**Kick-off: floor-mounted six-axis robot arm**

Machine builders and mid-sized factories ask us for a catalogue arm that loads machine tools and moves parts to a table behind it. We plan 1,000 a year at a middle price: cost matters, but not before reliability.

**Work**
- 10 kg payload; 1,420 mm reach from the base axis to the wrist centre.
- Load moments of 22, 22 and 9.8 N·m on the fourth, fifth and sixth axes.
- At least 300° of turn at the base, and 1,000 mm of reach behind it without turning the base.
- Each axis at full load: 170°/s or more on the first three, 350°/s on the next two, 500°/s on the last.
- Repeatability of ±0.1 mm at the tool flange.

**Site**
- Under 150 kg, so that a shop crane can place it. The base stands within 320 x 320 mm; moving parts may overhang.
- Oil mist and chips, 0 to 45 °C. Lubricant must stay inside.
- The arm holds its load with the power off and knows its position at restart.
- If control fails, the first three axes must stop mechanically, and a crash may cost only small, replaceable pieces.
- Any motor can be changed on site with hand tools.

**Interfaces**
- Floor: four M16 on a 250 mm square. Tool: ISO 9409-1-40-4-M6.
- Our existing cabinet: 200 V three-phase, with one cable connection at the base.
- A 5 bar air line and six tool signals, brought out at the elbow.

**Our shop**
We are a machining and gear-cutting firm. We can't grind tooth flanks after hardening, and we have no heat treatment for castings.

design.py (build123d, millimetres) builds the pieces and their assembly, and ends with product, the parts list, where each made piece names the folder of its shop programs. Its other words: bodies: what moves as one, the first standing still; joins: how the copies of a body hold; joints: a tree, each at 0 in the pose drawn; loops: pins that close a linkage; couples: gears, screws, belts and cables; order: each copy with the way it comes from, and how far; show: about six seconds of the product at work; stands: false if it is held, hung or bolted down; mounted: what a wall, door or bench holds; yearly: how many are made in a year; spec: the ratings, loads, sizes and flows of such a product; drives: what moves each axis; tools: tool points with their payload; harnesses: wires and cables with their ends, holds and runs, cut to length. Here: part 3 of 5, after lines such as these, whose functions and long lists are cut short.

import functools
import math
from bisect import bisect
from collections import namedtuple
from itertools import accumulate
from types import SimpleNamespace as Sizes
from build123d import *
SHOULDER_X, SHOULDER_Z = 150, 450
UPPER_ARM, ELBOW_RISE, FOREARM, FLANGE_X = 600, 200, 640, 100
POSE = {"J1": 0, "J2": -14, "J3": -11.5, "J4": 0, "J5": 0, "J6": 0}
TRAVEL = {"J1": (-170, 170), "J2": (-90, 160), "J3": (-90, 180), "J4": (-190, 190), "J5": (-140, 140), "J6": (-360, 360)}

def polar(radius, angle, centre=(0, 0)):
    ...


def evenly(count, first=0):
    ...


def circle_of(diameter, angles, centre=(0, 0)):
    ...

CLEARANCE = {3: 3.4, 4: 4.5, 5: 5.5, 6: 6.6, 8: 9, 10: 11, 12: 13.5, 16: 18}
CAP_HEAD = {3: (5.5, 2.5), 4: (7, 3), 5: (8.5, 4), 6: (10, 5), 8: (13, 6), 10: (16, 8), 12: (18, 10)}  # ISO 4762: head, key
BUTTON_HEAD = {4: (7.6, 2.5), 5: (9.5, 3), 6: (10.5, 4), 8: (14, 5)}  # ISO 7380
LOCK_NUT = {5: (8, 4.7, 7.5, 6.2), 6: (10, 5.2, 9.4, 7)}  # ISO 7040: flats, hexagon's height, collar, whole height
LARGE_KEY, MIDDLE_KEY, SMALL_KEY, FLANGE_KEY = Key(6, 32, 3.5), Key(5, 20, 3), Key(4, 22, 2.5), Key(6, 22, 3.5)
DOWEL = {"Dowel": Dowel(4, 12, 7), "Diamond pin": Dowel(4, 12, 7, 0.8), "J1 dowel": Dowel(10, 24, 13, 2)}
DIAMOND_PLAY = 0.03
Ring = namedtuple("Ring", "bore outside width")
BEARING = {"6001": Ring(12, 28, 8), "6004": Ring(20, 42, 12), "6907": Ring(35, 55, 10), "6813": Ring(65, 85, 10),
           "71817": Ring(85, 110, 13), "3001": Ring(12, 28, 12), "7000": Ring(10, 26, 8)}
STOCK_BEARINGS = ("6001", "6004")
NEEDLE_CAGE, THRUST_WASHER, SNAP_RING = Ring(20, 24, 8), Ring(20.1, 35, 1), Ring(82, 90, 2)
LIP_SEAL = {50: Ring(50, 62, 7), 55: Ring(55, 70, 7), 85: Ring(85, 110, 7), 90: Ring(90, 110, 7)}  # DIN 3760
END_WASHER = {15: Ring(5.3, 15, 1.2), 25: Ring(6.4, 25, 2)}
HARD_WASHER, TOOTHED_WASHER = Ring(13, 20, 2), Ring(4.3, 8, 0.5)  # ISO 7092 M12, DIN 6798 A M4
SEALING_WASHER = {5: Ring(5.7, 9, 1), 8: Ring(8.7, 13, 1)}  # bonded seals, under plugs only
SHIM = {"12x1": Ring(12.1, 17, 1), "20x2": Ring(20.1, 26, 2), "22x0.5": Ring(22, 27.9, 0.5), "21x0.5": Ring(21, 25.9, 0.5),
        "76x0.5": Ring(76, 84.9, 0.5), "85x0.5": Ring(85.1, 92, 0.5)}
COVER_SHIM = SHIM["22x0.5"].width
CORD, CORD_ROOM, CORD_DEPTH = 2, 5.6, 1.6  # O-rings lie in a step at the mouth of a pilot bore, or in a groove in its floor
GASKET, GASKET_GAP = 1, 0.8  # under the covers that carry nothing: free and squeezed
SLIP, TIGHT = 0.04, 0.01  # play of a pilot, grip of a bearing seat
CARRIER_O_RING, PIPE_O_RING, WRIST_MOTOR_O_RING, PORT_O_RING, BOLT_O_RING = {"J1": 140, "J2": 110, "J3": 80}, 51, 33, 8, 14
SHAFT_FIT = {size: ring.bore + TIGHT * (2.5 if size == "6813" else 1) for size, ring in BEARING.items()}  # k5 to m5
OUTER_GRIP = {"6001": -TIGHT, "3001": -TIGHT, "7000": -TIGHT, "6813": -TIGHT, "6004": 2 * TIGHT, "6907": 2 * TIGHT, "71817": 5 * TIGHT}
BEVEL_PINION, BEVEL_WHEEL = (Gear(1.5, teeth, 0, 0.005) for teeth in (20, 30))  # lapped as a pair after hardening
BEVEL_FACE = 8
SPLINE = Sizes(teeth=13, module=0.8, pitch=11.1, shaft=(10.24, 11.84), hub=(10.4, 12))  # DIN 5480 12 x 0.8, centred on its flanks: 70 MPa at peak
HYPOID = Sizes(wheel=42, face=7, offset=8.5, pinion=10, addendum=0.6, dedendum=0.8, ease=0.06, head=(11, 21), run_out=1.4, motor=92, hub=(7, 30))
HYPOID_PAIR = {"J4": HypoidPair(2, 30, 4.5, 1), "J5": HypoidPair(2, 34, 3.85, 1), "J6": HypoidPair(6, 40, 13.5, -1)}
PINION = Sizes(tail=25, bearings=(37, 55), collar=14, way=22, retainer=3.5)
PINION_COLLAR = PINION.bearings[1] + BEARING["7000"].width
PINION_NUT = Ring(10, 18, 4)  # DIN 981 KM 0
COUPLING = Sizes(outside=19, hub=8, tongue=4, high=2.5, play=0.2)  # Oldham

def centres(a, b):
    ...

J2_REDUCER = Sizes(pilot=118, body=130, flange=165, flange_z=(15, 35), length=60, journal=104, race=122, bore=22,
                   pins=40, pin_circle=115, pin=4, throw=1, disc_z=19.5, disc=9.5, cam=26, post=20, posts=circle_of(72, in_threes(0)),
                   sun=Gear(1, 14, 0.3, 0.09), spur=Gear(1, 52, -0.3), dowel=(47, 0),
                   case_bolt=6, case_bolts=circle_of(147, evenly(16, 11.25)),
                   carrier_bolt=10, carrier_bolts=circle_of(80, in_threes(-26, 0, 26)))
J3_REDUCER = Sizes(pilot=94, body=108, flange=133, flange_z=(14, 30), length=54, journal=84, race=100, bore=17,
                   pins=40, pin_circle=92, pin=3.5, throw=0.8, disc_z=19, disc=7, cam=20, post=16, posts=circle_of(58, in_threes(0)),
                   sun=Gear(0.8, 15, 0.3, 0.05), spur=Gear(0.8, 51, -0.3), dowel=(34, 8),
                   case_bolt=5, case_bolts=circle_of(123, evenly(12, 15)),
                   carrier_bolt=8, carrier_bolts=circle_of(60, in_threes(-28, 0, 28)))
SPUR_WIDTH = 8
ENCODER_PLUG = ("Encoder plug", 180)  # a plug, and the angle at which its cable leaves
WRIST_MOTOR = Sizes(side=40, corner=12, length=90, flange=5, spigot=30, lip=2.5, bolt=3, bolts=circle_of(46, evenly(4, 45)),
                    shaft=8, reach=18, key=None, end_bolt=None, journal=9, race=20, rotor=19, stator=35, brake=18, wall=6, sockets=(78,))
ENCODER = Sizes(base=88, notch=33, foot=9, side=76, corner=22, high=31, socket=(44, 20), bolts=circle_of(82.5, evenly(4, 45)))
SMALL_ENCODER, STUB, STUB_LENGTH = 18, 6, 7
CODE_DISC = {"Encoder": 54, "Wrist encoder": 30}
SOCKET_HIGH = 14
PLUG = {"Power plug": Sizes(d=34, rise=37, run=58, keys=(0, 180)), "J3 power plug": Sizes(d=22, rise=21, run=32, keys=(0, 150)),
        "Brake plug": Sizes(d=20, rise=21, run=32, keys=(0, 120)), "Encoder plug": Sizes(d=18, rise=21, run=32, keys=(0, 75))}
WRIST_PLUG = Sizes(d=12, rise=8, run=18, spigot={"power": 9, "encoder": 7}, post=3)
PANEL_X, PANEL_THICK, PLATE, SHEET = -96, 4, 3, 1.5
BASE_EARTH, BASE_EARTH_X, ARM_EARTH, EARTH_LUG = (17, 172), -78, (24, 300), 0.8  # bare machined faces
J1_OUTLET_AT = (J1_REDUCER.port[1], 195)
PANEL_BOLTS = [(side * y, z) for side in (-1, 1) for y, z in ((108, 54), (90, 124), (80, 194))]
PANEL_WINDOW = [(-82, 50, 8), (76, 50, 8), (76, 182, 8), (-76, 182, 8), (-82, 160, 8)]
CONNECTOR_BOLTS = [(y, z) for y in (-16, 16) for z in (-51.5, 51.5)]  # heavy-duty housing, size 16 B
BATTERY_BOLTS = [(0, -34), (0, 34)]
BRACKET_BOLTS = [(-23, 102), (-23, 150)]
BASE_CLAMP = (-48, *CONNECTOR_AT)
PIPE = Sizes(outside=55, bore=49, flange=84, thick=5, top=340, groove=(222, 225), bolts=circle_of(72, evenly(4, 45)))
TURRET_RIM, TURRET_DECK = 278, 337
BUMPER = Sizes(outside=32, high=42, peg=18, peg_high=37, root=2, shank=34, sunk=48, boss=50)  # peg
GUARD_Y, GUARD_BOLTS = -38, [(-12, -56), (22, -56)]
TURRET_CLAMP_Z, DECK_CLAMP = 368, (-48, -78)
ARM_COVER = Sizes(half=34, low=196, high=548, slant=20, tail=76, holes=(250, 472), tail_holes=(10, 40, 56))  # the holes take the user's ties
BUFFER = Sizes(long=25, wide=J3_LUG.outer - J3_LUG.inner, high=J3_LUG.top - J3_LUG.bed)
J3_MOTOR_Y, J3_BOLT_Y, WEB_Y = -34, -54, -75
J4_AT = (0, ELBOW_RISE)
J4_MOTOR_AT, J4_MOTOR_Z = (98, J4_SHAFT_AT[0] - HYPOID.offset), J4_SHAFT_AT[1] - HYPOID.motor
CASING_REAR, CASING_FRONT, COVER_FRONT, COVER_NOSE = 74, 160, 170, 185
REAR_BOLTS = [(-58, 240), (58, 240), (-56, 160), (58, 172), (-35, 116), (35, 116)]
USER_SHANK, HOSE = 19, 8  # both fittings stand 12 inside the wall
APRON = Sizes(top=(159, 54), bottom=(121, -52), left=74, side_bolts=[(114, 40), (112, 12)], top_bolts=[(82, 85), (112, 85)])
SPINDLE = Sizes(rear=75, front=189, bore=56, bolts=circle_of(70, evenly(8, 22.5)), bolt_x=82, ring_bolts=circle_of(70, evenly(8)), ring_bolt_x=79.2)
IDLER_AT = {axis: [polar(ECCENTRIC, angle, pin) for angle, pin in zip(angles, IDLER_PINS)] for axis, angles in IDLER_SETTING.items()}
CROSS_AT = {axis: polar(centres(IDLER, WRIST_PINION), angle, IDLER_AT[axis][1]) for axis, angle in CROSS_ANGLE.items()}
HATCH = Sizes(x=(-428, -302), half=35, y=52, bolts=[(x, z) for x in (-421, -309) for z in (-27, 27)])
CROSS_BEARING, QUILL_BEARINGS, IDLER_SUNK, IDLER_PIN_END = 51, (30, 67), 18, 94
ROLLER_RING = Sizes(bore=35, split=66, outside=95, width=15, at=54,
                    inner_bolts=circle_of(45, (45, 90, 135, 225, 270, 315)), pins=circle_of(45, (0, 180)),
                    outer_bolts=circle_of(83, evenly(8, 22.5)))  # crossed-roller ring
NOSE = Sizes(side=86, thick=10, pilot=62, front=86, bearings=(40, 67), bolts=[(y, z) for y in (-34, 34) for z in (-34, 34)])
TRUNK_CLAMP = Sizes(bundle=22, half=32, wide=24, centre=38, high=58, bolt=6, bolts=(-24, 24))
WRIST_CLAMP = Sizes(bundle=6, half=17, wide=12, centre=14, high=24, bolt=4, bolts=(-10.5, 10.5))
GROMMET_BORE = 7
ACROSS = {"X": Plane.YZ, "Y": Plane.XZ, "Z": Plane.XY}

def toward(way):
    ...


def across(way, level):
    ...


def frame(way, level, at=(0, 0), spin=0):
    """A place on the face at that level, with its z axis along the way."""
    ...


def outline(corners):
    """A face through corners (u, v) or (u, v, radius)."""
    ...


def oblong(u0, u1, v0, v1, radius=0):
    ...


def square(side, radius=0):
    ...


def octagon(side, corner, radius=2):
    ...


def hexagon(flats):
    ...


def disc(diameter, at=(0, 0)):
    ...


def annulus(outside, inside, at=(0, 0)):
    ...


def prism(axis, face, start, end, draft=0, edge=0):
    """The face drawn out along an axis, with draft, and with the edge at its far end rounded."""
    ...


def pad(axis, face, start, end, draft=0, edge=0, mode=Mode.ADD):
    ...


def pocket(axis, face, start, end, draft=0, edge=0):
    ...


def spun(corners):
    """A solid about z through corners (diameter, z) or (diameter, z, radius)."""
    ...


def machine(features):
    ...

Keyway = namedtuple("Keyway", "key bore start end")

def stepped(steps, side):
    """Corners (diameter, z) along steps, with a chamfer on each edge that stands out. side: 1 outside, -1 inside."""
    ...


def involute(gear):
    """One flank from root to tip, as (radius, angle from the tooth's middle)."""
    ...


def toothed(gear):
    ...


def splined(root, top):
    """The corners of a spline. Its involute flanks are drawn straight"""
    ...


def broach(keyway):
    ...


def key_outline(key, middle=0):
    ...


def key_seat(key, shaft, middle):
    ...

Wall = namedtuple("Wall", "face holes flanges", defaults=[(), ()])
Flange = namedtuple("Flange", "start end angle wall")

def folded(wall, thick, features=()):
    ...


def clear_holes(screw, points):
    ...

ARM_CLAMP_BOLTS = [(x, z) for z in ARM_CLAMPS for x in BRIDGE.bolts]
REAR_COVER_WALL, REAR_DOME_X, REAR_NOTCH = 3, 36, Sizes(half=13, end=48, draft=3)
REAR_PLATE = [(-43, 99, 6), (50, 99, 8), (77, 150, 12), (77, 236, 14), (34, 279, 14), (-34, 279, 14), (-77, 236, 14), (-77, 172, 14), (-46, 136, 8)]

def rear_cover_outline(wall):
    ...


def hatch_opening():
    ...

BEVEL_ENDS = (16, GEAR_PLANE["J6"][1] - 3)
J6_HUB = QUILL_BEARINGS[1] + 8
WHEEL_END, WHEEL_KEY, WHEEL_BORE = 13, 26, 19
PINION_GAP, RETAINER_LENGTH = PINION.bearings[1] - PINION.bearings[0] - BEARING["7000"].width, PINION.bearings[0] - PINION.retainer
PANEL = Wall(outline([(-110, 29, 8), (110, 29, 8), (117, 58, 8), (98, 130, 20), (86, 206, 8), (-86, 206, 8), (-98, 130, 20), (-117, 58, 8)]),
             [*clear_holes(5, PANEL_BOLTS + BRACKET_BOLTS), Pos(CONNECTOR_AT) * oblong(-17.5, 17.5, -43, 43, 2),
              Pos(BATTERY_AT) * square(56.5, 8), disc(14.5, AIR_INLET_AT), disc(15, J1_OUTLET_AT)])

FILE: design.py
BRACKET_Y = BASE_CLAMP[1] + TRUNK_CLAMP.centre
BRACKET_EDGE, BRACKET_LOW, BRACKET_HIGH = BRACKET_Y - PLATE, BASE_CLAMP[2] - 34, BASE_CLAMP[2] + 34
BRACKET = Wall(outline([(BRACKET_EDGE, BRACKET_LOW), (-32, BRACKET_LOW, 3), (-32, BRACKET_HIGH, 3), (BRACKET_EDGE, BRACKET_HIGH)]), clear_holes(5, BRACKET_BOLTS),
               [Flange((BRACKET_EDGE, BRACKET_HIGH), (BRACKET_EDGE, BRACKET_LOW), 90,
                       Wall(outline([(0, 0), (68, 0), (68, 56, 4), (0, 56, 4)]),
                            clear_holes(6, [(34 + u, BASE_CLAMP[0] - PANEL_X - 2 * PLATE) for u in TRUNK_CLAMP.bolts])))])


def make_clamp_bracket():
    return folded(BRACKET, PLATE)


GUARD_LOW, GUARD_HIGH, GUARD_FRONT, GUARD_HEEL, GUARD_BROW = TURRET_DECK + 2 * PLATE, 491, 36, -33, -62
GUARD = Wall(outline([(GUARD_HEEL, GUARD_LOW), (GUARD_FRONT, GUARD_LOW), (GUARD_FRONT, GUARD_HIGH), (GUARD_BROW, GUARD_HIGH), (GUARD_BROW, 478, 6),
                      (-80, 425, 8), (GUARD_HEEL, 410, 12)]), clear_holes(6, [(x, TURRET_CLAMP_Z) for x in TRUNK_CLAMP.bolts]),
             [Flange((GUARD_FRONT, GUARD_LOW), (GUARD_HEEL, GUARD_LOW), 90,
                     Wall(outline([(0, 0), (GUARD_FRONT - GUARD_HEEL, 0), (GUARD_FRONT - GUARD_HEEL, 22, 4), (0, 22, 4)]),
                          clear_holes(6, [(GUARD_FRONT - x, GUARD_Y - 2 * PLATE - y) for x, y in GUARD_BOLTS]))),
              Flange((GUARD_BROW, GUARD_HIGH), (GUARD_FRONT, GUARD_HIGH), -90,
                     Wall(outline([(0, 0), (GUARD_FRONT - GUARD_BROW, 0), (GUARD_FRONT - GUARD_BROW, 66, 6), (0, 66, 6)])))])


def make_turret_guard():
    return folded(GUARD, PLATE)


def channel_legs(left, right, low, high, deep, cut_low=0):
    """Two legs bent down from a wall's sides; cut_low slants their lower ends."""
    length = high - low
    return [Flange((left, low), (left, high), -90, Wall(outline([(0, 0), (length, 0), (length, deep, 3), (cut_low, deep, 3)]))),
            Flange((right, high), (right, low), -90, Wall(outline([(0, 0), (length, 0), (length - cut_low, deep, 3), (0, deep, 3)])))]


TIE_SLOT = ARM_COVER.tail - 10
ARM_COVER_TAIL = Wall(oblong(0, 2 * ARM_COVER.half, 0, ARM_COVER.tail),
                      [*(oblong(ARM_COVER.half + x - 1.5, ARM_COVER.half + x + 1.5, TIE_SLOT - 4, TIE_SLOT + 4, 1) for x in (-9, 9)),
                       *clear_holes(5, [(ARM_COVER.half + x, v) for x in (-19, 19) for v in ARM_COVER.tail_holes])],
                      channel_legs(0, 2 * ARM_COVER.half, 3, ARM_COVER.tail, 21, 7))
ARM_COVER_WALL = Wall(oblong(-ARM_COVER.half, ARM_COVER.half, ARM_COVER.low, ARM_COVER.high),
                      clear_holes(5, ARM_CLAMP_BOLTS + [(x, z) for x in (-15, 15) for z in ARM_COVER.holes]),
                      [*channel_legs(-ARM_COVER.half, ARM_COVER.half, ARM_COVER.low + 3, ARM_COVER.high, 23),
                       Flange((ARM_COVER.half, ARM_COVER.low), (-ARM_COVER.half, ARM_COVER.low), -ARM_COVER.slant, ARM_COVER_TAIL)])


def make_arm_cable_cover():
    return folded(ARM_COVER_WALL, SHEET)


# The plate on the cover's head leans the way that the harness leaves for the elbow.
HEAD_PLACE = Pos(0, ARM_COVER.high - 10) * Rot(0, 0, 12)
HEAD_PLATE = Wall(HEAD_PLACE * oblong(-40, 40, -33, 18, 4), [*clear_holes(5, ARM_CLAMP_BOLTS[2:]), *(HEAD_PLACE * hole for hole in clear_holes(5, [(-21, 0), (21, 0)]))])


def make_cover_head_plate():
    return folded(HEAD_PLATE, SHEET)


APRON_SLANT = Vector(APRON.top) - Vector(APRON.bottom)
APRON_PLANE = Plane((APRON.bottom[0], 0, APRON.bottom[1]), (0, 1, 0), (APRON_SLANT.Y, 0, -APRON_SLANT.X))


def apron_wall():
    """The slanted cover in front of the J4 motor, with a cheek on the left and a tab on the right."""
    def flat(x, z, start, way, radius=0):
        local = APRON_PLANE.to_local_coords(Vector(x, 0, z))
        return way * (local.Y - start), -local.Z - SHEET, radius

    right, left, length, tab = WEB_Y + SHEET, APRON.left - SHEET, APRON_SLANT.length, (60, 106)
    eaves, ledge = J4_MOTOR_Z - 2 * SHEET, (66, 124)
    ledge_wall = Wall(outline([(0, 0), (ledge[1] - ledge[0], 0), (ledge[1] - ledge[0], 14, 3), (0, 14, 3)]),
                      clear_holes(4, [(ledge[1] - x, y - APRON.left - 2 * SHEET) for x, y in APRON.top_bolts]))
    ledge_ends = [flat(x, eaves, length, -1)[:2] for x in ledge]
    cheek = Wall(outline([(0, 0), (length - 3, 0), flat(ledge[0], APRON.bottom[1] + 3, length, -1, 4), *ledge_ends, flat(ledge[1], eaves - 3, length, -1)]),
                 (), [Flange(ledge_ends[1], ledge_ends[0], 90, ledge_wall)])
    lug = Wall(outline([(0, 0), (tab[1] - tab[0], 0), flat(105, 48, tab[0], 1, 4), flat(105, 4, tab[0], 1, 4)]),
               clear_holes(4, [flat(x, z, tab[0], 1)[:2] for x, z in APRON.side_bolts]))
    floor = Wall(outline([(0, 0), (left - right, 0), (left - right, 42, 4), (0, 42, 4)]))
    return Wall(oblong(right, left, 0, length), (),
                [Flange((right, tab[0]), (right, tab[1]), -90, lug), Flange((left, length), (left, 3), -90, cheek),
                 Flange((left, 0), (right, 0), -round(math.degrees(math.atan2(APRON_SLANT.Y, APRON_SLANT.X))), floor)])


def make_elbow_apron():
    return folded(apron_wall(), SHEET)


HATCH_WALL = Wall(oblong(*HATCH.x, -HATCH.half, HATCH.half, 7), clear_holes(4, HATCH.bolts))


def make_forearm_hatch():
    return folded(HATCH_WALL, SHEET)


# Steel rings spread the carrier bolts' load on the castings: 130 MPa at full preload, which holds 1.7 x the peak torque.
BOLT_RING = {name: Wall(disc(outside), [disc(bore), *clear_holes(r.carrier_bolt, r.carrier_bolts)])
             for name, r, outside, bore in (("J2", J2_REDUCER, 98.5, 56), ("J3", J3_REDUCER, 75.5, 40))}
BOLT_RING_THICK = 4


def make_j2_bolt_ring():
    return folded(BOLT_RING["J2"], BOLT_RING_THICK)


def make_j3_bolt_ring():
    return folded(BOLT_RING["J3"], BOLT_RING_THICK)


# ================================================================ gaskets
def panel_gasket():
    return Wall(PANEL.face, [outline(PANEL_WINDOW), *clear_holes(5, PANEL_BOLTS), disc(15, J1_OUTLET_AT)])


def rear_gasket():
    return Wall(outline(REAR_PLATE), [(rear_cover_outline(REAR_COVER_WALL) + disc(LIP_SEAL[85].outside + 2, J4_AT)).face(), *clear_holes(4, REAR_BOLTS)])


def hatch_gasket():
    return Wall(HATCH_WALL.face, [hatch_opening(), *HATCH_WALL.holes])


def make_panel_gasket():
    return folded(panel_gasket(), GASKET)

def make_rear_gasket():
    return folded(rear_gasket(), GASKET)


def make_hatch_gasket():
    return folded(hatch_gasket(), GASKET)


# ================================================================ bought: cycloidal reducers
MAIN_BEARING, CRANK_PLAY, DISC_PLAY = 10, 0.1, 0.15


def cranks(reducer):
    return circle_of(2 * centres(reducer.sun, reducer.spur), evenly(3))


def disc_levels(reducer):
    return [reducer.disc_z + k * (reducer.disc + 1) for k in range(3)]


def main_bearing_levels(reducer):
    return reducer.disc_z - 1 - MAIN_BEARING, disc_levels(reducer)[2]


def make_reducer_case(r, threaded=False):
    (low, high), (first, second), end = r.flange_z, main_bearing_levels(r), r.length
    lip = r.journal + 0.2
    with BuildPart() as part:
        add(spun([*stepped([(r.body - SLIP, 5.5, low), (r.flange, low, high), (r.body - SLIP, high, end)], 1),
                  (lip, end), (lip, second + MAIN_BEARING), (r.race, second + MAIN_BEARING), (r.race, second), (r.pin_circle + 1, second),
                  (r.pin_circle + 1, first + MAIN_BEARING), (r.race, first + MAIN_BEARING), (r.race, first), (lip, first), (lip, 5.5)]))
        pad("Z", [disc(r.pin, at) for at in circle_of(r.pin_circle, evenly(r.pins))], r.disc_z, second - 1)
        pocket("Z", [disc(r.case_bolt if threaded else CLEARANCE[r.case_bolt], at) for at in r.case_bolts], high, high - 20)
        if threaded:
            pocket("Z", disc(DOWEL["J1 dowel"].d + TIGHT, r.case_dowel), high, high - 12)
    return part.part


def make_reducer_carrier(r, hollow=False):
    first, _, last = disc_levels(r)
    with BuildPart() as part:
        add(spun([(r.bore, 0), *stepped([(r.pilot - SLIP, 0, 5), (r.journal, 5, first - 1)], 1), (r.bore, first - 1)]))
        pad("Z", [disc(r.post, at) for at in r.posts], first - 1, last)
        pad("Z", annulus(r.journal, r.bore), last, r.length)
        pocket("Z", [disc(r.cam / 2 + CRANK_PLAY, at) for at in cranks(r)], r.length, 6)
        if hollow:
            pocket("Z", clear_holes(r.carrier_bolt, r.carrier_bolts), 0, r.length)
            pocket("Z", [disc(4, at) for at in PIPE.bolts], 0, 8)
            pocket("Z", disc(BEARING["6813"].outside), r.length, r.length - 12)
            pocket("Z", disc(78), r.length, r.length - 13)
            pocket("Z", disc(6, r.port), 0, first - 1)  # grease outlet
            pocket("Z", disc(DOWEL["J1 dowel"].d + TIGHT, r.dowel), 0, 12)
        else:
            pocket("Z", [disc(r.carrier_bolt, at) for at in r.carrier_bolts], 0, 16)
            pocket("Z", disc(4 + SLIP, r.dowel), 0, 6)
    return part.part


def make_reducer_crank(r):
    with BuildPart() as part:
        pad("Z", disc(r.cam / 2), 6.1, r.length + 0.5)
        for level, side in zip(disc_levels(r), (1, -1)):
            pad("Z", disc(r.cam - CRANK_PLAY, (side * r.throw, 0)), level, level + r.disc)
        for level in disc_levels(r):
            pad("Z", disc(r.cam + 2 * r.throw + 2), level - 0.95, level - 0.05)  # thrust washer
        pad("Z", toothed(r.spur), r.length + 0.5, r.length + 0.5 + SPUR_WIDTH)
    return part.part


def make_cycloid_disc(r, side):
    """The lobes are the path of a ring pin as the disc sees it, less the pin's radius."""
    def rim(turn):
        centre = Vector(polar(r.pin_circle / 2, turn)) - Vector(polar(side * r.throw, r.pins * turn))
        normal = Vector(polar(r.pin_circle / 2, turn)) - Vector(polar(side * r.throw * r.pins, r.pins * turn))
        return centre - normal.normalized() * (r.pin / 2 + DISC_PLAY)

    lobe, stations = 360 / (r.pins - 1), (-0.5, -0.35, -0.22, -0.15, -0.09, 0, 0.09, 0.15, 0.22, 0.35, 0.5)
    points = [[rim((k + s + (side < 0) / 2) * lobe) for s in stations] for k in range(r.pins - 1)]
    with BuildPart() as part:
        pad("Z", Face(Wire([Edge.make_three_point_arc(*row[i:i + 3]) for row in points for i in range(0, 10, 2)])), 0, r.disc)
        pocket("Z", [disc(r.cam, at) for at in cranks(r)], 0, r.disc)
        pocket("Z", [disc(d + 2 * r.throw + 0.6, at) for d, at in [(r.bore, (0, 0)), *((r.post, at) for at in r.posts)]], 0, r.disc)
    return part.part


def make_ring(bore, outside, width):
    with BuildPart() as part:
        pad("Z", annulus(outside, bore), 0, width)
    return part.part


def make_main_bearing(r):
    # An angular-contact ball bearing, drawn as one ring
    return make_ring(r.journal + 0.1, r.race, MAIN_BEARING)


# ================================================================ bought: servo motors, with their sockets toward +x
def winding_length(m):
    return m.length - 2 * m.wall - m.brake - 4


def power_socket(m):
    """Places of the sockets' mouths."""
    return frame("+X", m.side / 2 + (SOCKET_HIGH if m.side > 100 else 6 if m.key else 0.5), (0, -m.sockets[0]))


def brake_socket(m):
    return frame("+X", m.side / 2 + SOCKET_HIGH, (0, -m.sockets[1]))


def encoder_socket(m):
    reach, level = ENCODER.socket if m.key else (m.side / 2 + 0.5, SMALL_ENCODER / 2)
    return frame("+X", reach, (0, -m.length - level))


def plug_keys(plug):
    return [Rot(0, 0, angle) * oblong(plug.d / 5, plug.d / 2 - 2, -1, 1) for angle in plug.keys]


def socket(place, piece, turn, high):
    plug = PLUG[piece]
    add(place * spun([(0, -high), (plug.d, -high), (plug.d, 0), (plug.d - 6, 0), (plug.d - 6, 7), (0, 7)]))
    add([place * Rot(0, 0, turn) * prism("Z", key, 0, 7) for key in plug_keys(plug)], mode=Mode.SUBTRACT)


def wrist_spigot(role):
    d = WRIST_PLUG.spigot[role]
    return prism("Z", annulus(d, WRIST_PLUG.post) if role == "power" else disc(d), -2, 0)


def small_socket(place, role):
    add(place * prism("Z", disc(WRIST_PLUG.d), -2, 0))
    add(place * wrist_spigot(role), mode=Mode.SUBTRACT)


def make_motor_frame(m):
    with BuildPart() as part:
        pad("Z", square(m.side, 9 if m.key else 6), 0, -m.flange)
        pad("Z", octagon(m.side, m.corner), -m.flange, -m.length, edge=1)
        pad("Z", disc(m.spigot - SLIP), 0, m.lip, edge=0.5)
        seam = Face(square(m.side + 2).outer_wire(), [octagon(m.side - 1, m.corner - 0.3).outer_wire()])
        pocket("Z", seam, m.wall / 2 + 1 - m.length, m.wall / 2 + 1.8 - m.length)  # joint of the end shield
        pocket("Z", clear_holes(m.bolt, m.bolts), 0, -m.flange)
        if m.side > 100:
            add([place * prism("Z", square(side, 3), -SOCKET_HIGH - 1, -3, edge=0.5) for place, side in ((power_socket(m), 36), (brake_socket(m), 23))])  # socket bases
            socket(power_socket(m), *m.plugs["power"], SOCKET_HIGH + 1)
            socket(brake_socket(m), *m.plugs["brake"], SOCKET_HIGH + 1)
        elif m.key:
            socket(power_socket(m), *m.plugs["power"], 7)
        else:
            small_socket(power_socket(m), "power")
        pocket("Z", disc(m.stator), -m.wall, m.wall - m.length)
        pocket("Z", disc(m.race), -1, 1 - m.length)
        pocket("Z", disc(m.journal + 1), m.lip, -m.length)
        if m.key:
            pocket("Z", [disc(3, at) for at in ENCODER.bolts], -m.length, 8 - m.length)
    return part.part


def make_motor_stator(m):
    return make_ring(m.rotor + 1, m.stator, winding_length(m))


def make_motor_brake(m):
    return make_ring(m.journal + 1, m.stator, m.brake)


def make_motor_bearing(m):
    # A ball bearing, drawn as one ring
    return make_ring(m.journal + 0.06, m.race, m.wall - 1)


def motor_key_level(m):
    return m.reach - 4 - m.key.length / 2


def flatted(diameter):
    return disc(diameter) - oblong(diameter / 2 - 1, diameter, -diameter, diameter)


def make_motor_rotor(m):
    with BuildPart() as part:
        pad("Z", disc(m.journal), 0.5 - m.length, m.lip + 1)
        pad("Z", disc(STUB - 0.03), 0, -m.length - STUB_LENGTH)
        pad("Z", disc(m.rotor), -m.wall - 2, -m.wall - 2 - winding_length(m))
        if m.key:
            pad("Z", disc(m.shaft - 0.01), m.lip + 1, m.reach, edge=0.5)
            machine([key_seat(m.key, m.shaft, motor_key_level(m))])
            pocket("Z", disc(m.end_bolt), m.reach, m.reach - 20)
        else:
            pad("Z", flatted(m.shaft - 0.02).face(), m.lip + 1, m.reach)
    return part.part


def make_encoder(ribbed=False):
    """z = 0 is the motor's rear face. The caps of J1 and J2 stand on a notched foot; that of J3 has a rib across its roof."""
    half, notch = ENCODER.base / 2, ENCODER.notch
    notched = outline([(*tuple(Vector(at).rotate(Axis.Z, turn))[:2], 5) for turn in evenly(4) for at in ((half, notch), (notch, notch), (notch, half))])
    cap = octagon(ENCODER.side, ENCODER.corner, 4) + oblong(0, half - 1, -19, 19, 3)  # with the boss of its socket
    with BuildPart() as part:
        pad("Z", octagon(ENCODER.base, 25, 4) if ribbed else notched, 0, -ENCODER.foot)
        pad("Z", cap.face(), -ENCODER.foot, -ENCODER.high, edge=1.5)
        if ribbed:
            pad("Z", oblong(-26, -10, -31, 31, 6), -ENCODER.high, -ENCODER.high - 2, edge=1)
        socket(frame("+X", ENCODER.socket[0], (0, -ENCODER.socket[1])), *ENCODER_PLUG, 9)
        pocket("Z", clear_holes(3, ENCODER.bolts), 0, -ENCODER.foot)
        pocket("Z", disc(CODE_DISC["Encoder"] + 4), 0, 3 - ENCODER.high)
    return part.part


def make_small_encoder():
    with BuildPart() as part:
        pad("Z", octagon(WRIST_MOTOR.side, WRIST_MOTOR.corner), 0, -SMALL_ENCODER, edge=1)
        small_socket(Pos(0, 0, WRIST_MOTOR.length) * encoder_socket(WRIST_MOTOR), "encoder")
        pocket("Z", disc(CODE_DISC["Wrist encoder"] + 4), 0, 2 - SMALL_ENCODER)
    return part.part


def make_code_disc(diameter):
    with BuildPart() as part:
        pad("Z", annulus(2 * STUB, STUB), -1, -STUB_LENGTH)
        pad("Z", annulus(diameter, 2 * STUB), -4, -5)
    return part.part


def make_encoder_board(diameter, roof):
    """The read head faces the code disc; the chips and three posts face the cap."""
    with BuildPart() as part:
        pad("Z", disc(diameter + 3), -8.4, -10)
        pad("Z", Pos(diameter * 0.38, 0) * square(6), -8.4, -5.6)
        pad("Z", [Pos(at) * square(diameter / 5) for at in circle_of(diameter / 2, evenly(3, 60))], -10, -11.5)
        pad("Z", [disc(4, at) for at in circle_of(diameter - 4, evenly(3))], -10, -roof)
    return part.part


def make_elbow_plug(p):
    """A round plug with a coupling ring; its cable leaves along +x."""
    neck = p.d - 4
    with BuildPart() as part:
        add(spun([(p.d - 6, 0), (p.d, 0), (p.d, p.rise * 0.4), (neck - 2, p.rise * 0.45), (neck - 2, p.rise), (0, p.rise), (0, 7), (p.d - 6, 7)]))
        add(frame("+X", 0, (0, p.rise)) * spun([(0, -neck / 2), (neck, -neck / 2, neck * 0.3), (neck, p.run * 0.6), (neck * 0.6, p.run * 0.65), (neck * 0.6, p.run), (0, p.run)]))
        pad("X", Pos(0, p.rise) * hexagon(neck + 1), p.run * 0.4, p.run * 0.62)
        pad("Z", plug_keys(p), 0, 7)
    return part.part


def make_wrist_plug(role):
    """A low sealed plug; its cable leaves through a gland along +x."""
    p = WRIST_PLUG
    with BuildPart() as part:
        pad("Z", disc(p.d), 0, p.rise + 6, edge=1)
        add(wrist_spigot(role))
        add(frame("+X", 0, (0, p.rise)) * spun([(0, 0), (9, 0), (9, p.run - 5), (7, p.run), (0, p.run)]))
    return part.part


# ================================================================ bought: hypoid and bevel gears
def thread_half(pair, radius):
    """Half the thickness of a hypoid pinion's tooth at a radius, in pitches."""
    normal_pitch = pair.lead / pair.starts * math.cos(math.atan2(pair.lead, math.pi * HYPOID.pinion))
    return 0.25 - (radius - HYPOID.pinion / 2) * math.tan(math.radians(20)) / normal_pitch


def hypoid_gap(pair, radius, level):
    """The two angles between which a pinion tooth sweeps the wheel, at a radius of the wheel and a level over the pinion's axis."""
    reach, edges = math.sqrt(max((HYPOID.pinion / 2 + HYPOID.addendum) ** 2 - level ** 2, 0)), []
    for aside in (reach * k / 20 for k in range(-20, 21)):
        turn = math.asin((aside - pair.hand * HYPOID.offset) / radius)
        screwed = math.atan2(aside, level) - pair.hand * math.tau * (HYPOID.head[1] - radius * math.cos(turn)) / pair.lead
        half = math.tau * thread_half(pair, math.hypot(aside, level))
        edges += [math.degrees(turn - (screwed * pair.starts + side * half) / pair.teeth - side * HYPOID.ease / radius) for side in (-1, 1)]
    return min(edges), max(edges)


def make_hypoid_wheel(pair):
    """z = 0 is the pinion's axis."""
    (low, high), inner, middle = HYPOID.hub, HYPOID.wheel - 2 * HYPOID.face, HYPOID.pinion / 2
    root, radii = middle + HYPOID.dedendum, (inner / 2, (inner + HYPOID.wheel) / 4, HYPOID.wheel / 2 - 0.1)

    def tooth_outline(level):
        gaps = [hypoid_gap(pair, radius, level) for radius in radii]
        near, far = ([(*polar(radius, gap[k] + step), level) for radius, gap in zip(radii, gaps)] for k, step in ((1, 0), (0, 360 / pair.teeth)))
        return Wire([Edge.make_three_point_arc(*near), Edge.make_line(near[2], far[2]), Edge.make_three_point_arc(*far[::-1]), Edge.make_line(far[0], near[0])])

    tooth = Solid.make_loft([tooth_outline(level) for level in (middle - HYPOID.addendum, middle, middle + 0.8 * HYPOID.addendum, root)], True)
    with BuildPart() as part:
        add(spun([(12, low), (inner - 4, low), (inner - 1, root), (HYPOID.wheel, root), (HYPOID.wheel, 12), (24, 13), (24, high), (12, high)]))
        add([Rot(0, 0, angle) * tooth for angle in evenly(pair.teeth)])
        broach(Keyway(SMALL_KEY, 12, low, high))  # 100 MPa on the key at peak
    return part.part


PINION_THREAD = (PINION.bearings[0] - PINION_NUT.width, PINION.bearings[0] + 1.5)


def make_hypoid_pinion(pair):
    """z = 0 is the motor's flange. The teeth run out into a cone at the heel; the tail has a flat for the coupling."""
    heel, toe = (HYPOID.motor - reach for reach in HYPOID.head[::-1])
    journal, (start, end), pitch, edges = SHAFT_FIT["7000"], PINION_THREAD, 360 / pair.starts, []
    flank = [(r, pitch * thread_half(pair, r)) for r in (HYPOID.pinion / 2 + rise for rise in (-HYPOID.dedendum, 0, HYPOID.addendum))]
    (root, foot), top = flank[0], flank[-1][0]
    for middle in evenly(pair.starts):
        up, down = [polar(r, middle - a) for r, a in flank], [polar(r, middle + a) for r, a in flank[::-1]]
        arcs = up, (up[-1], polar(top, middle), down[0]), down, (down[-1], polar(root, middle + pitch / 2), polar(root, middle + pitch - foot))
        edges += [Edge.make_three_point_arc(*arc) for arc in arcs]
    with BuildPart() as part:
        add(spun([(0, start), (PINION_NUT.bore, start), (PINION_NUT.bore, end), (journal, end), (journal, PINION_COLLAR), (PINION.collar, PINION_COLLAR),
                  (PINION.collar, heel - 4), (2 * top + 0.2, heel - 0.1), (2 * root - 0.2, heel + HYPOID.run_out), (0, heel + HYPOID.run_out)]))
        add(Solid.extrude_linear_with_rotation(Pos(0, 0, heel) * Face(Wire(edges)), (0, 0, heel), (0, 0, toe - heel), pair.hand * 360 * (toe - heel) / pair.lead))
        pad("Z", Rot(0, 0, 90) * flatted(WRIST_MOTOR.shaft - 0.02).face(), start, PINION.tail)
    return part.part


def make_coupling_hub():
    """z = 0 is the shaft's end; the tongue stands beyond it."""
    c = COUPLING
    with BuildPart() as part:
        pad("Z", disc(c.outside), -c.hub, c.high)
        pocket("Z", [Rot(0, 0, turn) * oblong(-c.outside, c.outside, c.tongue / 2, c.outside) for turn in evenly(2)], 0, c.high)
        chamfer(part.edges().group_by(Axis.Z)[-1].filter_by(Axis.X), 0.3)
        pocket("Z", disc(WRIST_MOTOR.shaft), -c.hub, c.high)
        pocket("X", disc(4, (0, -c.hub / 2)), 0, c.outside)
    return part.part


def make_coupling_disc():
    """Slides across both tongues, so that only torque passes between motor and pinion."""
    c, length = COUPLING, PINION.tail - WRIST_MOTOR.reach
    slot = oblong(-c.outside, c.outside, -c.tongue / 2, c.tongue / 2)
    with BuildPart() as part:
        pad("Z", disc(c.outside), c.play, length - c.play)
        pocket("Z", slot, 0, c.high + c.play)
        pocket("Z", Rot(0, 0, 90) * slot, length, length - c.high - c.play)
    return part.part


def bevel_gear(gear, mate, hub, start, end, first=0):
    """Adds a straight bevel gear with its apex at the origin."""
    cone, pitch = math.atan2(gear.teeth, mate.teeth), gear.module * gear.teeth / 2
    slant, sine, cosine = pitch / math.sin(cone), math.sin(cone), math.cos(cone)
    flank, small = involute(gear._replace(teeth=gear.teeth / cosine)), 1 - BEVEL_FACE / slant
    flank = [(flank[0][0] - 0.5, flank[0][1]), *flank[-3:]]

    def on_back_cone(radius, angle):
        rise, aside = polar(radius, angle, (-pitch / cosine, 0))
        return Vector(pitch + rise * cosine, aside, slant * cosine - rise * sine)

    heel = [on_back_cone(r, -a) for r, a in flank] + [on_back_cone(r, a) for r, a in flank[::-1]]
    tooth = Solid.make_loft([Wire.make_polygon([p * f for p in heel]) for f in (0.998, small + 0.002)], True)
    root = on_back_cone(flank[0][0] + 0.5, 0)
    add(spun([(0, start), (2 * root.X * small - 2, start), (2 * root.X * small, root.Z * small), (2 * root.X, root.Z),
              (2 * root.X, root.Z + 3), (hub, root.Z + 5), (hub, end), (0, end)]))
    add([Rot(0, 0, angle) * tooth for angle in evenly(gear.teeth, first)])


BEVEL_TAP = (BEVEL_ENDS[1] - 0.2, BEVEL_ENDS[1] - 11.2)


def make_bevel_pinion():
    """In one piece with its shaft, which is splined for the J6 gear."""
    back = QUILL_BEARINGS[0] - SHIM["12x1"].width
    with BuildPart() as part:
        bevel_gear(BEVEL_PINION, BEVEL_WHEEL, 17, BEVEL_ENDS[0], back)
        pad("Z", disc(SHAFT_FIT["6001"]), back, J6_HUB - 0.5)
        pad("Z", outline(splined(*SPLINE.shaft)), J6_HUB - 0.5, BEVEL_TAP[0])
        pocket("Z", disc(5), *BEVEL_TAP)
    return part.part


def make_bevel_wheel():
    back = NOSE.bearings[0] - SHIM["20x2"].width
    with BuildPart() as part:
        bevel_gear(BEVEL_WHEEL, BEVEL_PINION, 34, WHEEL_END, back, 180 / BEVEL_WHEEL.teeth)
        pocket("Z", disc(WHEEL_BORE), 0, back)
        broach(Keyway(FLANGE_KEY, WHEEL_BORE, WHEEL_END, back))  # 120 MPa on the key at peak
    return part.part


# ================================================================ bought: standard parts and fittings
def ball_track(size, play=0):
    # The row of balls is drawn as a ridge on the inner ring, and left out of the stock sizes
    bore, outside, width = BEARING[size]
    land, ridge = bore + 0.32 * (outside - bore) + play, 0.36 * (outside - bore)
    balls = [(land, width / 4 - play), (land + ridge, width / 3 - play), (land + ridge, 2 * width / 3 + play), (land, 3 * width / 4 + play)]
    return [(land, 0), *([] if size in STOCK_BEARINGS else balls), (land, width)]


def make_inner_ring(size):
    bore, _, width = BEARING[size]
    with BuildPart() as part:
        add(spun([(bore, 0), *ball_track(size), (bore, width)]))
    return part.part


def make_outer_ring(size):
    _, outside, width = BEARING[size]
    with BuildPart() as part:
        add(spun([(outside, 0), *ball_track(size, 0.06), (outside, width)]))
    return part.part


def make_needle_cage():
    # The needles and their cage are drawn as one ring
    return make_ring(NEEDLE_CAGE.bore + SLIP, NEEDLE_CAGE.outside, NEEDLE_CAGE.width)


def make_slit_ring(ring, gap):
    with BuildPart() as part:
        pad("Z", annulus(ring.outside, ring.bore), 0, ring.width)
        pocket("Z", oblong(0, ring.outside, -gap / 2, gap / 2), 0, ring.width)
    return part.part


def make_pinion_nut():
    bore, outside, width = PINION_NUT
    with BuildPart() as part:
        add(spun([(bore, 0), (13.5, 0), (outside, 1.4), (outside, width), (bore, width)]))
        pocket("Z", [Rot(0, 0, angle) * oblong(outside / 2 - 2, outside, -1.5, 1.5) for angle in evenly(4)], 0, width)
    return part.part


ROLLER_BOLT_LEVEL = ROLLER_RING.width - 4.4


def make_roller_inner_ring():
    with BuildPart() as part:
        pad("Z", annulus(ROLLER_RING.split, ROLLER_RING.bore), 0, ROLLER_RING.width)
        pocket("Z", clear_holes(4, ROLLER_RING.inner_bolts + ROLLER_RING.pins), 0, ROLLER_RING.width)
    return part.part


def make_roller_outer_ring():
    with BuildPart() as part:
        pad("Z", annulus(ROLLER_RING.outside, ROLLER_RING.split + 0.1), 0, ROLLER_RING.width)
        pocket("Z", clear_holes(4, ROLLER_RING.outer_bolts), 0, ROLLER_RING.width)
        pocket("Z", [disc(8, at) for at in ROLLER_RING.outer_bolts], ROLLER_BOLT_LEVEL, ROLLER_RING.width)
    return part.part


def make_lip_seal(size):
    bore, seat, width = LIP_SEAL[size]
    outside = seat + 0.2  # the rubber jacket's grip
    with BuildPart() as part:
        add(spun([(bore + 2, 0), (outside, 0), (outside, width), (outside - 3, width), (outside - 3, 1.5), (bore + 4, 1.5), (bore + 4, width - 1),
                  (bore + 1, width - 1), (bore - 0.2, width - 2), (bore - 0.2, width - 2.5)]))
    return part.part


def make_pipe_bush():
    """Keeps the twisting wires off the edge of the cable pipe, and lets the base connector's power module pass."""
    bore = PIPE.bore - 2.5
    with BuildPart() as part:
        add(spun([(bore, 10), (bore, -24, 6), (62, -24, 1), (62, 0), (PIPE.bore - 0.1, 0), (PIPE.bore - 0.1, 10)]))
    return part.part


def make_spindle_bush():
    """Keeps the twisting wires off the mouth of the J4 spindle."""
    outside, bore = SPINDLE.bore - 0.1, SPINDLE.bore - 5
    with BuildPart() as part:
        add(spun([(bore, 30, 1), (bore, -3, 2.5), (outside + 2.5, -3), (outside + 2.5, 0), (outside, 0), (outside, 30)]))
    return part.part


def make_rear_grommet():
    """Closes the rear cover's notch round the wrist wires; its two lips take the cover's wall between them."""
    notch, back = REAR_NOTCH, CASING_REAR - GASKET_GAP
    with BuildPart() as part:
        pad("X", oblong(-notch.half - 0.1, notch.half + 0.1, 100, 114), back, notch.end - GASKET_GAP - 0.2, notch.draft)
        pad("Y", [Pos(back, z) * Rot(0, 0, -4) * oblong(notch.end - back - 3, -6, 0, 2.5) for z in (101.5, 107)], -notch.half - 2, notch.half + 2)
        pocket("Z", disc(GROMMET_BORE, (CASING_REAR - WRIST_CLAMP.centre, 0)), 99, 115)
    return part.part


def make_o_ring(bore):
    with BuildPart() as part:
        Torus((bore + CORD) / 2, CORD / 2)
    return part.part


def make_cap_screw(d, length):
    head, key = CAP_HEAD[d]
    point = min(0.12 * d, 0.6)
    with BuildPart() as part:
        add(spun([(0, -length), (d - 2 * point, -length), (d, point - length), (d, 0), (head, 0), (head, 0.9 * d), (head - 0.18 * d, d), (0, d)]))
        pocket("Z", hexagon(key), d, 0.45 * d)
    return part.part


def make_button_screw(d, length):
    head, key = BUTTON_HEAD[d]
    point = min(0.12 * d, 0.6)
    with BuildPart() as part:
        add(spun([(0, -length), (d - 2 * point, -length), (d, point - length), (d, 0), (head, 0), (head, 0.08 * d), (0.91 * head, 0.22 * d),
                  (0.7 * head, 0.42 * d), (0.46 * head, 0.55 * d), (0, 0.55 * d)]))
        pocket("Z", hexagon(key), d, 0.22 * d)
    return part.part


def make_lock_nut(d):
    flats, hexagon_high, collar, high = LOCK_NUT[d]
    with BuildPart() as part:
        pad("Z", hexagon(flats), 0, hexagon_high)
        pad("Z", disc(collar), hexagon_high, high, 18)
        pocket("Z", disc(d), 0, high)
    return part.part


def make_set_screw():
    with BuildPart() as part:
        add(spun([(0, -5), (3.1, -5), (4, -4.5), (4, 0), (0, 0)]))
        pocket("Z", hexagon(2), 0, -2)
    return part.part


def make_key(key):
    """z = 0 is the floor of the key seat."""
    with BuildPart() as part:
        pad("Z", key_outline(key), 0, key.width)
    return part.part


def make_dowel(pin):
    with BuildPart() as part:
        add(spun([(0, 0), *stepped([(pin.d, 0, pin.length)], 1), (0, pin.length)]))
    return part.part


def make_diamond_pin(pin):
    """A round shank, ground to p6 for its reamed hole, and a head whose four flanks leave it free along x."""
    with BuildPart() as part:
        add(spun([(0, 0), *stepped([(pin.d + TIGHT, 0, pin.sunk), (pin.d - DIAMOND_PLAY, pin.sunk, pin.length)], 1), (0, pin.length)]))
        relief = outline([(pin.land / 2, -pin.d / 2), (pin.d, -pin.d / 2), (pin.d, pin.d / 2), (pin.land / 2, pin.d / 2), (0.4 * pin.d, 0)])
        pocket("Z", [Rot(0, 0, turn) * relief for turn in evenly(2)], pin.sunk, pin.length)
    return part.part


def make_bumper():
    b, recess = BUMPER, END_WASHER[25].outside + 0.5
    with BuildPart() as part:
        add(spun([(b.peg, b.root), (b.peg + 2 * b.root, 0), (b.outside, 0), (b.outside, b.high, 2), (recess, b.high), (recess, b.peg_high), (b.peg, b.peg_high)]))
    return part.part


def make_buffer_pad():
    with BuildPart() as part:
        pad("Z", oblong(-BUFFER.wide / 2, BUFFER.wide / 2, -BUFFER.long / 2, BUFFER.long / 2, 2), 0, -BUFFER.high, edge=1)
    return part.part


def make_fitting(thread, deep, flats, high, barrel, proud, mouth):
    """A screw-in part: thread, hexagon, barrel and its mouth."""
    with BuildPart() as part:
        pad("Z", disc(thread), 0, -deep)
        pad("Z", hexagon(flats), 0, high)
        pad("Z", disc(barrel), high, proud, edge=0.5)
        pocket("Z", disc(mouth), proud, high)
    return part.part


def make_air_union(shank, flats):
    """A through-wall union with a push-in collet at each end."""
    with BuildPart() as part:
        add(make_fitting(14, shank - 2, flats, 5, 13, 14, HOSE))
        pad("Z", disc(12), 2 - shank, -shank, edge=0.5)  # release ring
        pocket("Z", disc(HOSE), -shank, 14 - shank)
        pocket("Z", disc(5), -shank, 14)
    return part.part


def make_user_socket():
    """An M12 coupler, IEC 61076-2-101: a plug goes 9 into each end."""
    with BuildPart() as part:
        add(make_fitting(12, USER_SHANK, 14, 3, 12, 14, 9))
        pocket("Z", disc(9), -USER_SHANK, 10 - USER_SHANK)
    return part.part


def make_air_inlet_nut():
    with BuildPart() as part:
        pad("Z", hexagon(17), 0, 4)
        pocket("Z", disc(14), 0, 4)
    return part.part


def make_base_connector():
    """A bulkhead housing with two locking levers; z = 0 is the panel's outer face."""
    with BuildPart() as part:
        pad("Z", oblong(-22, 22, -57, 57, 4), 0, 5)
        pad("Z", oblong(-20, 20, -46.5, 46.5, 5), 5, 33)
        pocket("Z", oblong(-17, 17, -43, 43, 3), 33, 16)
        pad("Z", [oblong(-14, 14, start, end, 2) for start, end in ((-39, -1), (1, 19), (21, 39))], -8, 27)  # power, brake and signal modules
        for end in (-1, 1):
            lever = outline([(end * 18, 12, 5), (end * 34, 12, 5), (end * 58, 16, 4), (end * 58, 26, 4), (end * 36, 42, 5), (end * 26, 42, 4)])
            pad("X", lever, 20, 23)
            pad("X", lever, -20, -23)
            pad("X", disc(7, (end * 33, 37)), -23, 23)
        pocket("Z", clear_holes(4, CONNECTOR_BOLTS), 0, 5)
    return part.part


CELL, CELL_LENGTH, CELL_OFFSET, BATTERY_FLOOR = 26, 50, 13.3, -48  # IEC R14: 48.6 to 50 long
CELL_SPRING = Ring(6.4, 8, 6)  # a coil at each cell's minus end, 12 long when free: it presses 4.6 mm on the shortest cell
BATTERY_TOP = BATTERY_FLOOR + CELL_SPRING.width + CELL_LENGTH
CELL_PLACES = [(x, y) for x in (-CELL_OFFSET, CELL_OFFSET) for y in (-CELL_OFFSET, CELL_OFFSET)]
CONTACT = Sizes(half=4, thick=0.4, sunk=1, tag=3, tongue=[(6, 0), (11, 0.8), (16, 0.8), (16, 1.2), (11, 1.2), (6, 0.4)])  # presses 0.2


def contact_recesses(turn):
    return [Rot(0, 0, turn) * Pos(0, side * CELL_OFFSET) * oblong(-17, 17, -CONTACT.half, CONTACT.half) for side in (-1, 1)]


def contact_strip(corners):
    with BuildPart() as part:
        pad("Y", outline([(x, z, 0) for x, z in corners]), -CONTACT.half, CONTACT.half)
    return part.part


def make_cell_link():
    return contact_strip(CONTACT.tongue + [(-x, z) for x, z in CONTACT.tongue[::-1]])


def make_cell_terminal():
    return contact_strip(CONTACT.tongue + [(CONTACT.tag, CONTACT.thick), (CONTACT.tag, -4), (CONTACT.tag + CONTACT.thick, -4), (CONTACT.tag + CONTACT.thick, 0)])


def make_cell_spring():
    bore, outside, high = CELL_SPRING
    wire = (outside - bore) / 2
    coil = Rot(0, 0, 90) * Edge.make_helix((high - wire) / 4, high - wire, (bore + wire) / 2, (0, 0, wire / 2))
    with BuildPart() as part:
        sweep(Plane(coil @ 0, z_dir=coil % 0) * disc(wire), coil, is_frenet=True)
    return part.part


def make_battery_case():
    with BuildPart() as part:
        pad("Z", outline([(-31, -30, 5), (0, -43, 9), (31, -30, 5), (31, 30, 5), (0, 43, 9), (-31, 30, 5)]), 0, 5)
        pad("Z", square(56, 12), BATTERY_FLOOR - 3, BATTERY_TOP)
        pocket("Z", [disc(CELL + 0.4, at) for at in CELL_PLACES], BATTERY_FLOOR, BATTERY_TOP)
        pocket("Z", contact_recesses(0), BATTERY_FLOOR - CONTACT.sunk, BATTERY_FLOOR)
        tag = oblong(CONTACT.tag, CONTACT.tag + CONTACT.thick, -CONTACT.half, CONTACT.half)
        pocket("Z", [Pos(0, CELL_OFFSET) * Rot(0, 0, turn) * tag for turn in evenly(2)], BATTERY_FLOOR - 3, BATTERY_FLOOR)
        pocket("Z", clear_holes(4, BATTERY_BOLTS), 0, 5)
        pocket("Z", disc(4), BATTERY_TOP, -2)
    return part.part


def make_battery_cap():
    with BuildPart() as part:
        pad("Z", square(58, 12), 0, 9, 2, 3)
        pocket("Z", disc(CLEARANCE[4]), 0, 9)
        pocket("Z", contact_recesses(90), 0, CONTACT.sunk)
    return part.part


def make_cell():
    with BuildPart() as part:
        add(spun([(0, 0), (CELL, 0, 1), (CELL, CELL_LENGTH - 1.5, 1), (7, CELL_LENGTH - 1.5), (7, CELL_LENGTH), (0, CELL_LENGTH)]))
    return part.part


def make_block_clamp(c):
    # Two halves that close round the bundle, drawn as one piece
    with BuildPart() as part:
        pad("Z", oblong(-c.half, c.half, -c.wide / 2, c.wide / 2, 4), 0, c.high, edge=1)
        pocket("Y", disc(c.bundle, (0, c.centre)), -c.wide, c.wide)
        pocket("Z", clear_holes(c.bolt, [(x, 0) for x in c.bolts]), 0, c.high)
    return part.part


def make_rating_plate():
    with BuildPart() as part:
        pad("Z", oblong(-31, 31, -13, 13, 1), 0, 0.5)
    return part.part


LINK = {"base": Location()}
LINK["turret"] = Rot(0, 0, POSE["J1"])
LINK["upper arm"] = LINK["turret"] * Pos(SHOULDER_X, 0, SHOULDER_Z) * Rot(0, POSE["J2"], 0)
LINK["elbow"] = LINK["upper arm"] * Pos(0, 0, UPPER_ARM) * Rot(0, -POSE["J3"], 0)
LINK["forearm"] = LINK["elbow"] * Pos(FOREARM, 0, ELBOW_RISE) * Rot(POSE["J4"], 0, 0)
LINK["wrist"] = LINK["forearm"] * Rot(0, -POSE["J5"], 0)
LINK["flange"] = LINK["wrist"] * Rot(POSE["J6"], 0, 0)

PLACES, BODIES, JOINS, JOINTS, COUPLES, LOOPS, MOTORS = {}, {link: [] for link in LINK}, [], [], [], [], {}


def point(link, *xyz):
    return [round(v, 3) for v in (LINK[link] * Pos(*xyz)).position]


def heading(link, way):
    vector = toward(way) if isinstance(way, str) else Vector(way).normalized()
    return [round(v, 6) for v in (LINK[link] * Pos(vector)).position - LINK[link].position]


def hinge(name, on, moves, place, **more):
    """A joint about the z axis of a place. A gear or rotor is drawn in the frame of the link that carries it."""
    LINK.setdefault(moves, LINK[on])
    BODIES.setdefault(moves, [])
    JOINTS.append({"name": name, "type": "hinge", "on": on, "moves": moves, "at": point(on, place.position), "axis": heading(on, Plane(place).z_dir), **more})
    return moves


def axis(name, on, moves, place, **more):
    hinge(name, on, moves, place, range=[end - POSE[name] for end in TRAVEL[name]], **more)


def shaft(name, on, place):
    return hinge(name, on, name, place)


def couple(follows, drive, ratio, between, **more):
    COUPLES.append({"follows": follows, "drive": drive, "ratio": ratio, "between": between, **more})


def copy(piece, body, place=Location(), pressed_in=None):
    """Places one copy of a piece on a body and gives its name."""
    PLACES.setdefault(piece, []).append(LINK[body] * place)
    name = f"{piece}-{len(PLACES[piece])}"
    BODIES[body].append(name)
    if pressed_in:
        JOINS.append([name, pressed_in, "press"])
    return name


def put(names, link=None, way=None, travel=None):
    step = {"put": [names] if isinstance(names, str) else names}
    return {**step, "from": heading(link, way), "travel": travel} if way else step


def group(name, steps, link, way, travel):
    """A sub-assembly that is built on the bench, and the step that fits it."""
    return [{"group": name, "steps": steps}, put("@" + name, link, way, travel)]


def screws(size, body, way, level, points, kind="Screw", place=Location()):
    names = [copy(f"{kind} {size}", body, place * frame(way, level, at)) for at in points]
    return put(names, body, Plane(place * frame(way, 0)).z_dir, int(size.split("x")[1]) + 12)


def locked(step, host):
    # The screws of the rear cover and the battery case have a dry nylon patch, as liquid locker cracks ABS.
    # All others but the plugs and the earth screws go in with thread locker; it is listed only on shafts and at the J1 carrier
    JOINS.extend([name, host, "glue"] for name in step["put"])
    return step


def sealed(size, body, way, level, points):
    """Plugs on sealing washers."""
    d = int(size[1:].split("x")[0])
    washers = put([copy(f"Sealing washer {d}", body, frame(way, level, at)) for at in points], body, way, 10)
    return [washers, screws(size, body, way, level + SEALING_WASHER[d].width * sum(toward(way)), points, "Plug")]


def j1_bolts(size, body, level, points):
    """Screws on hardened washers."""
    washers = put([copy("Hard washer", body, frame("+Z", level, at)) for at in points], body, "+Z", 45)
    return [washers, screws(size, body, "+Z", level + HARD_WASHER.width, points)]


def earth_screw(body, way, face, at):
    """A toothed washer on the bare casting, the wire's lug, and a screw without thread locker."""
    return [put(copy("Toothed washer", body, frame(way, face, at)), body, way, 10),
            screws("M4x10", body, way, face + (TOOTHED_WASHER.width + EARTH_LUG) * sum(toward(way)), [at], "Earth screw")]


def nuts(d, body, way, level, points, place=Location()):
    return put([copy(f"Lock nut M{d}", body, place * frame(way, level, at)) for at in points], body, Plane(place * frame(way, 0)).z_dir, 12)


def shim(size, body, place, travel=15):
    return put(copy(f"Shim {size}", body, place), body, Plane(place).z_dir, travel)


def bearing(size, place, inner_body, on_shaft, outer_body, in_housing):
    return [copy(f"Bearing {size} inner ring", inner_body, place, on_shaft),
            copy(f"Bearing {size} outer ring", outer_body, place, in_housing if OUTER_GRIP[size] > 0 else None)]


def o_ring(bore, body, way, face, at=(0, 0)):
    """Laid in its step, in a face that looks that way."""
    return put(copy(f"O-ring {bore}", body, frame(way, face, at) * Pos(0, 0, -CORD_DEPTH / 2)), body, way, 4)


def gasket(piece, body, way, face):
    """Laid on a face that looks that way."""
    middle = across(way, face).location * Pos(0, 0, (GASKET_GAP * toward(way).dot(ACROSS[way[1]].z_dir) - GASKET) / 2)
    return put(copy(piece, body, middle), body, way, 35)


def dowel(body, way, face, at, housing, piece="Dowel", locator=(0, 0)):
    """Pressed in with its x toward the pilot or dowel that locates the same piece."""
    sunk, here = DOWEL[piece].sunk, frame(way, face, at).position
    place = Plane(here, frame(way, face, locator).position - here, toward(way)).location
    return put(copy(piece, body, place * Pos(0, 0, -sunk), housing), body, way, 2 * sunk)


def dowel_pair(body, way, face, points, housing):
    first, second = points
    return [dowel(body, way, face, first, housing), dowel(body, way, face, second, housing, "Diamond pin", first)]


def keyed(key, diameter, level, body, place, sunk=False):
    """A key in its seat. Where the seat is sunk in a bore, the key comes along the shaft first."""
    seat = place * frame("+X", diameter / 2 - key.sunk, (0, level))
    step, out = put(copy(f"Key {key.width}x{key.length}", body, seat)), heading(body, Plane(seat).z_dir)
    if sunk:
        return {**step, "path": [[(key.sunk + 0.5) * v for v in out], [20 * v for v in heading(body, Plane(place).z_dir)]]}
    return {**step, "from": out, "travel": 8}


def end_screw(size, washer, body, place, host, kind="Button screw"):
    """A washer and a screw on a shaft's end, which looks along the place's z."""
    return [put(copy(f"End washer {washer}", body, place), body, Plane(place).z_dir, 10),
            locked(screws(size, body, "+Z", END_WASHER[washer].width, [(0, 0)], kind, place), host)]


def meshed(gear, at, phase, mate, mate_at):
    """The angle of a tooth of the mate, when a tooth of the gear stands at its phase."""
    line = math.degrees(math.atan2(mate_at[1] - at[1], mate_at[0] - at[0]))
    return (line + 180 + (180 + (line - phase) * gear.teeth) / mate.teeth) % (360 / mate.teeth)

def reducer_parts(name, r, place, carrier_link, case_link, sense):
    """sense: 1 if the joint turns the case forward about the place's z. Gives the copies and the input gear's phase."""
    turn = sense * POSE[name] * r.pins
    case_place = LINK[case_link].inverse() * LINK[carrier_link] * place * Rot(0, 0, sense * POSE[name])
    case = copy(f"{name} reducer case", case_link, case_place)
    names = [copy(f"{name} reducer carrier", carrier_link, place), case]
    names += [copy(f"{name} main bearing", case_link, case_place * Pos(0, 0, z)) for z in main_bearing_levels(r)]
    for k, at in enumerate(cranks(r), 1):
        crank = shaft(f"{name} crank {k}", carrier_link, place * Pos(*at, r.length - 6))
        names.append(copy(f"{name} crank", crank, place * Pos(at) * Rot(0, 0, turn)))
        couple(crank, name, sense * r.pins, [names[-1], case], unit=True)
    for label, side, z in zip("AB", (1, -1), disc_levels(r)):
        orbit = place * Pos(*polar(side * r.throw, turn), z)
        lobed = hinge(f"{name} disc {label}", f"{name} crank 1", f"{name} disc {label}", orbit * Pos(*cranks(r)[0], r.disc / 2),
                      range=sorted(-sense * r.pins * (end - POSE[name]) for end in TRAVEL[name]))
        names.append(copy(f"{name} cycloid disc {label}", lobed, orbit))
        couple(lobed, f"{name} crank 1", -1, [names[-1], f"{name} crank-1"], unit=True)
    return names, meshed(r.spur, cranks(r)[0], turn, r.sun, (0, 0))


def motor_parts(name, kind, m, link, place, sockets, phase):
    """The parts of one motor. sockets and phase: the angles of its sockets and of its key."""
    rotor, fixed = shaft(f"{name} rotor", link, place * Pos(0, 0, -m.wall / 2)), place * Rot(0, 0, sockets)
    names = [copy(f"{kind} motor frame", link, fixed), copy(f"{kind} motor stator", link, fixed * Pos(0, 0, -m.wall - 2 - winding_length(m))),
             copy(f"{kind} motor rotor", rotor, place * Rot(0, 0, phase)), copy(f"{kind} motor brake", link, fixed * Pos(0, 0, m.wall - m.length)),
             *(copy(f"{kind} motor bearing", link, fixed * Pos(0, 0, z)) for z in (-m.wall, 1 - m.length))]
    MOTORS[name] = Sizes(sizes=m, link=link, place=fixed, frame=names[0], stator=names[1], rotor=names[2])
    return rotor, names


def encoder_parts(name, piece):
    motor = MOTORS[name]
    rear = motor.place * Pos(0, 0, -motor.sizes.length)
    motor.encoder = copy("J3 encoder" if name == "J3" else piece, motor.link, rear)
    code_disc = copy(f"{piece} disc", f"{name} rotor", rear)
    JOINS.append([code_disc, motor.rotor, "glue"])
    return [motor.encoder, copy(f"{piece} board", motor.link, rear), code_disc]


def main_motor(name, m, link, way, face, at, sockets, phase, gear, piece, bolt):
    """A large motor with its encoder and its keyed gear, bolted to a face that looks that way."""
    inward = "+-"[way[0] == "+"] + way[1]
    place = frame(inward, face, at)
    rotor, names = motor_parts(name, name, m, link, place, sockets, phase)
    rear, spinning, end = MOTORS[name].place * Pos(0, 0, -m.length), place * Rot(0, 0, phase), piece.outside[-1][2]
    bench = [put(names), put(encoder_parts(name, "Encoder"), link, way, 12), screws("M3x16", link, "-Z", -ENCODER.foot, ENCODER.bolts, place=rear),
             keyed(m.key, m.shaft, motor_key_level(m), rotor, spinning), put(copy(gear, rotor, spinning), link, inward, m.reach)]
    if name == "J1":
        bench += end_screw(bolt, 25, rotor, spinning * Pos(0, 0, end), MOTORS[name].rotor, "Screw")
    else:
        bench.append(locked(screws(bolt, rotor, "+Z", end, [(0, 0)], place=spinning), MOTORS[name].rotor))
    return [o_ring(m.spigot, link, way, face, at), *group(f"{name} motor", bench, link, way, end + 20),
            screws("M8x25" if m.bolt == 8 else "M6x20", link, "-Z", -m.flange, m.bolts, place=place)]


def hypoid_phase(pair, place, wheel_place):
    """The angle about a motor's axis at which its pinion meshes with the wheel."""
    wheel = Plane(place.inverse() * wheel_place)
    wheel_turn = Vector(0, 0, -1).get_signed_angle(wheel.x_dir, wheel.z_dir)
    return math.degrees(math.atan2(wheel.z_dir.Y, wheel.z_dir.X)) + wheel_turn * pair.teeth / pair.starts


def coupling_hub(body, place):
    """Fixed by a set screw on the flat of a shaft whose end looks along the place's z."""
    hub = copy("Coupling hub", body, place)
    return [put(hub, body, Plane(place).z_dir, 12), locked(screws("M4x5", body, "+X", WRIST_MOTOR.shaft / 2 + 4, [(0, -COUPLING.hub / 2)], "Set screw", place), hub)]


def wrist_motor(name, link, way, face, at, sockets, wheel, wheel_shaft, sense):
    """A hypoid pinion in its bearings, and its motor, which comes off without disturbing the mesh. sense: 1 if the wheel's hub points along its shaft's axis."""
    place, back, pair = frame(way, face, at), "-" + way[1], HYPOID_PAIR[name]
    phase = hypoid_phase(pair, LINK[link] * place, PLACES[f"Hypoid wheel {pair.teeth}"][-1])
    rotor, names = motor_parts(name, "Wrist", WRIST_MOTOR, link, place, sockets, phase)
    spinning = place * Rot(0, 0, phase)
    pinion = copy(f"Hypoid pinion {pair.teeth}", rotor, spinning)  # named after its wheel
    couple(rotor, wheel_shaft, sense * pair.teeth / pair.starts, [pinion, wheel])
    rear, front = (bearing("7000", place * Pos(0, 0, z), rotor, pinion, link, None) for z in PINION.bearings)
    between, shaft_end = place * Pos(0, 0, PINION.bearings[1] - PINION_GAP), spinning * Pos(0, 0, WRIST_MOTOR.reach)
    stack = front, copy("Pinion sleeve", rotor, between), copy("Pinion spacer", link, between), rear
    cartridge = [put(pinion), *(put(piece, link, back, 40) for piece in stack),
                 locked(put(copy("Pinion nut", rotor, spinning * frame("-Z", PINION.bearings[0])), link, back, 15), pinion),
                 *coupling_hub(rotor, spinning * frame("-Z", PINION.tail, spin=-90))]
    bench = [put(names + encoder_parts(name, "Wrist encoder")), *coupling_hub(rotor, shaft_end), put(copy("Coupling disc", rotor, shaft_end), link, way, 10)]
    return [shim("21x0.5", link, place * frame("-Z", PINION_COLLAR + COVER_SHIM), 70), *group(f"{name} hypoid pinion", cartridge, link, back, 90),
            put(copy("Pinion retainer", link, place * Pos(0, 0, PINION.retainer)), link, back, 45), o_ring(WRIST_MOTOR_O_RING, link, back, face, at),
            *group(f"{name} motor", bench, link, back, 30), screws("M3x12", link, "-Z", -WRIST_MOTOR.flange, WRIST_MOTOR.bolts, place=place)]
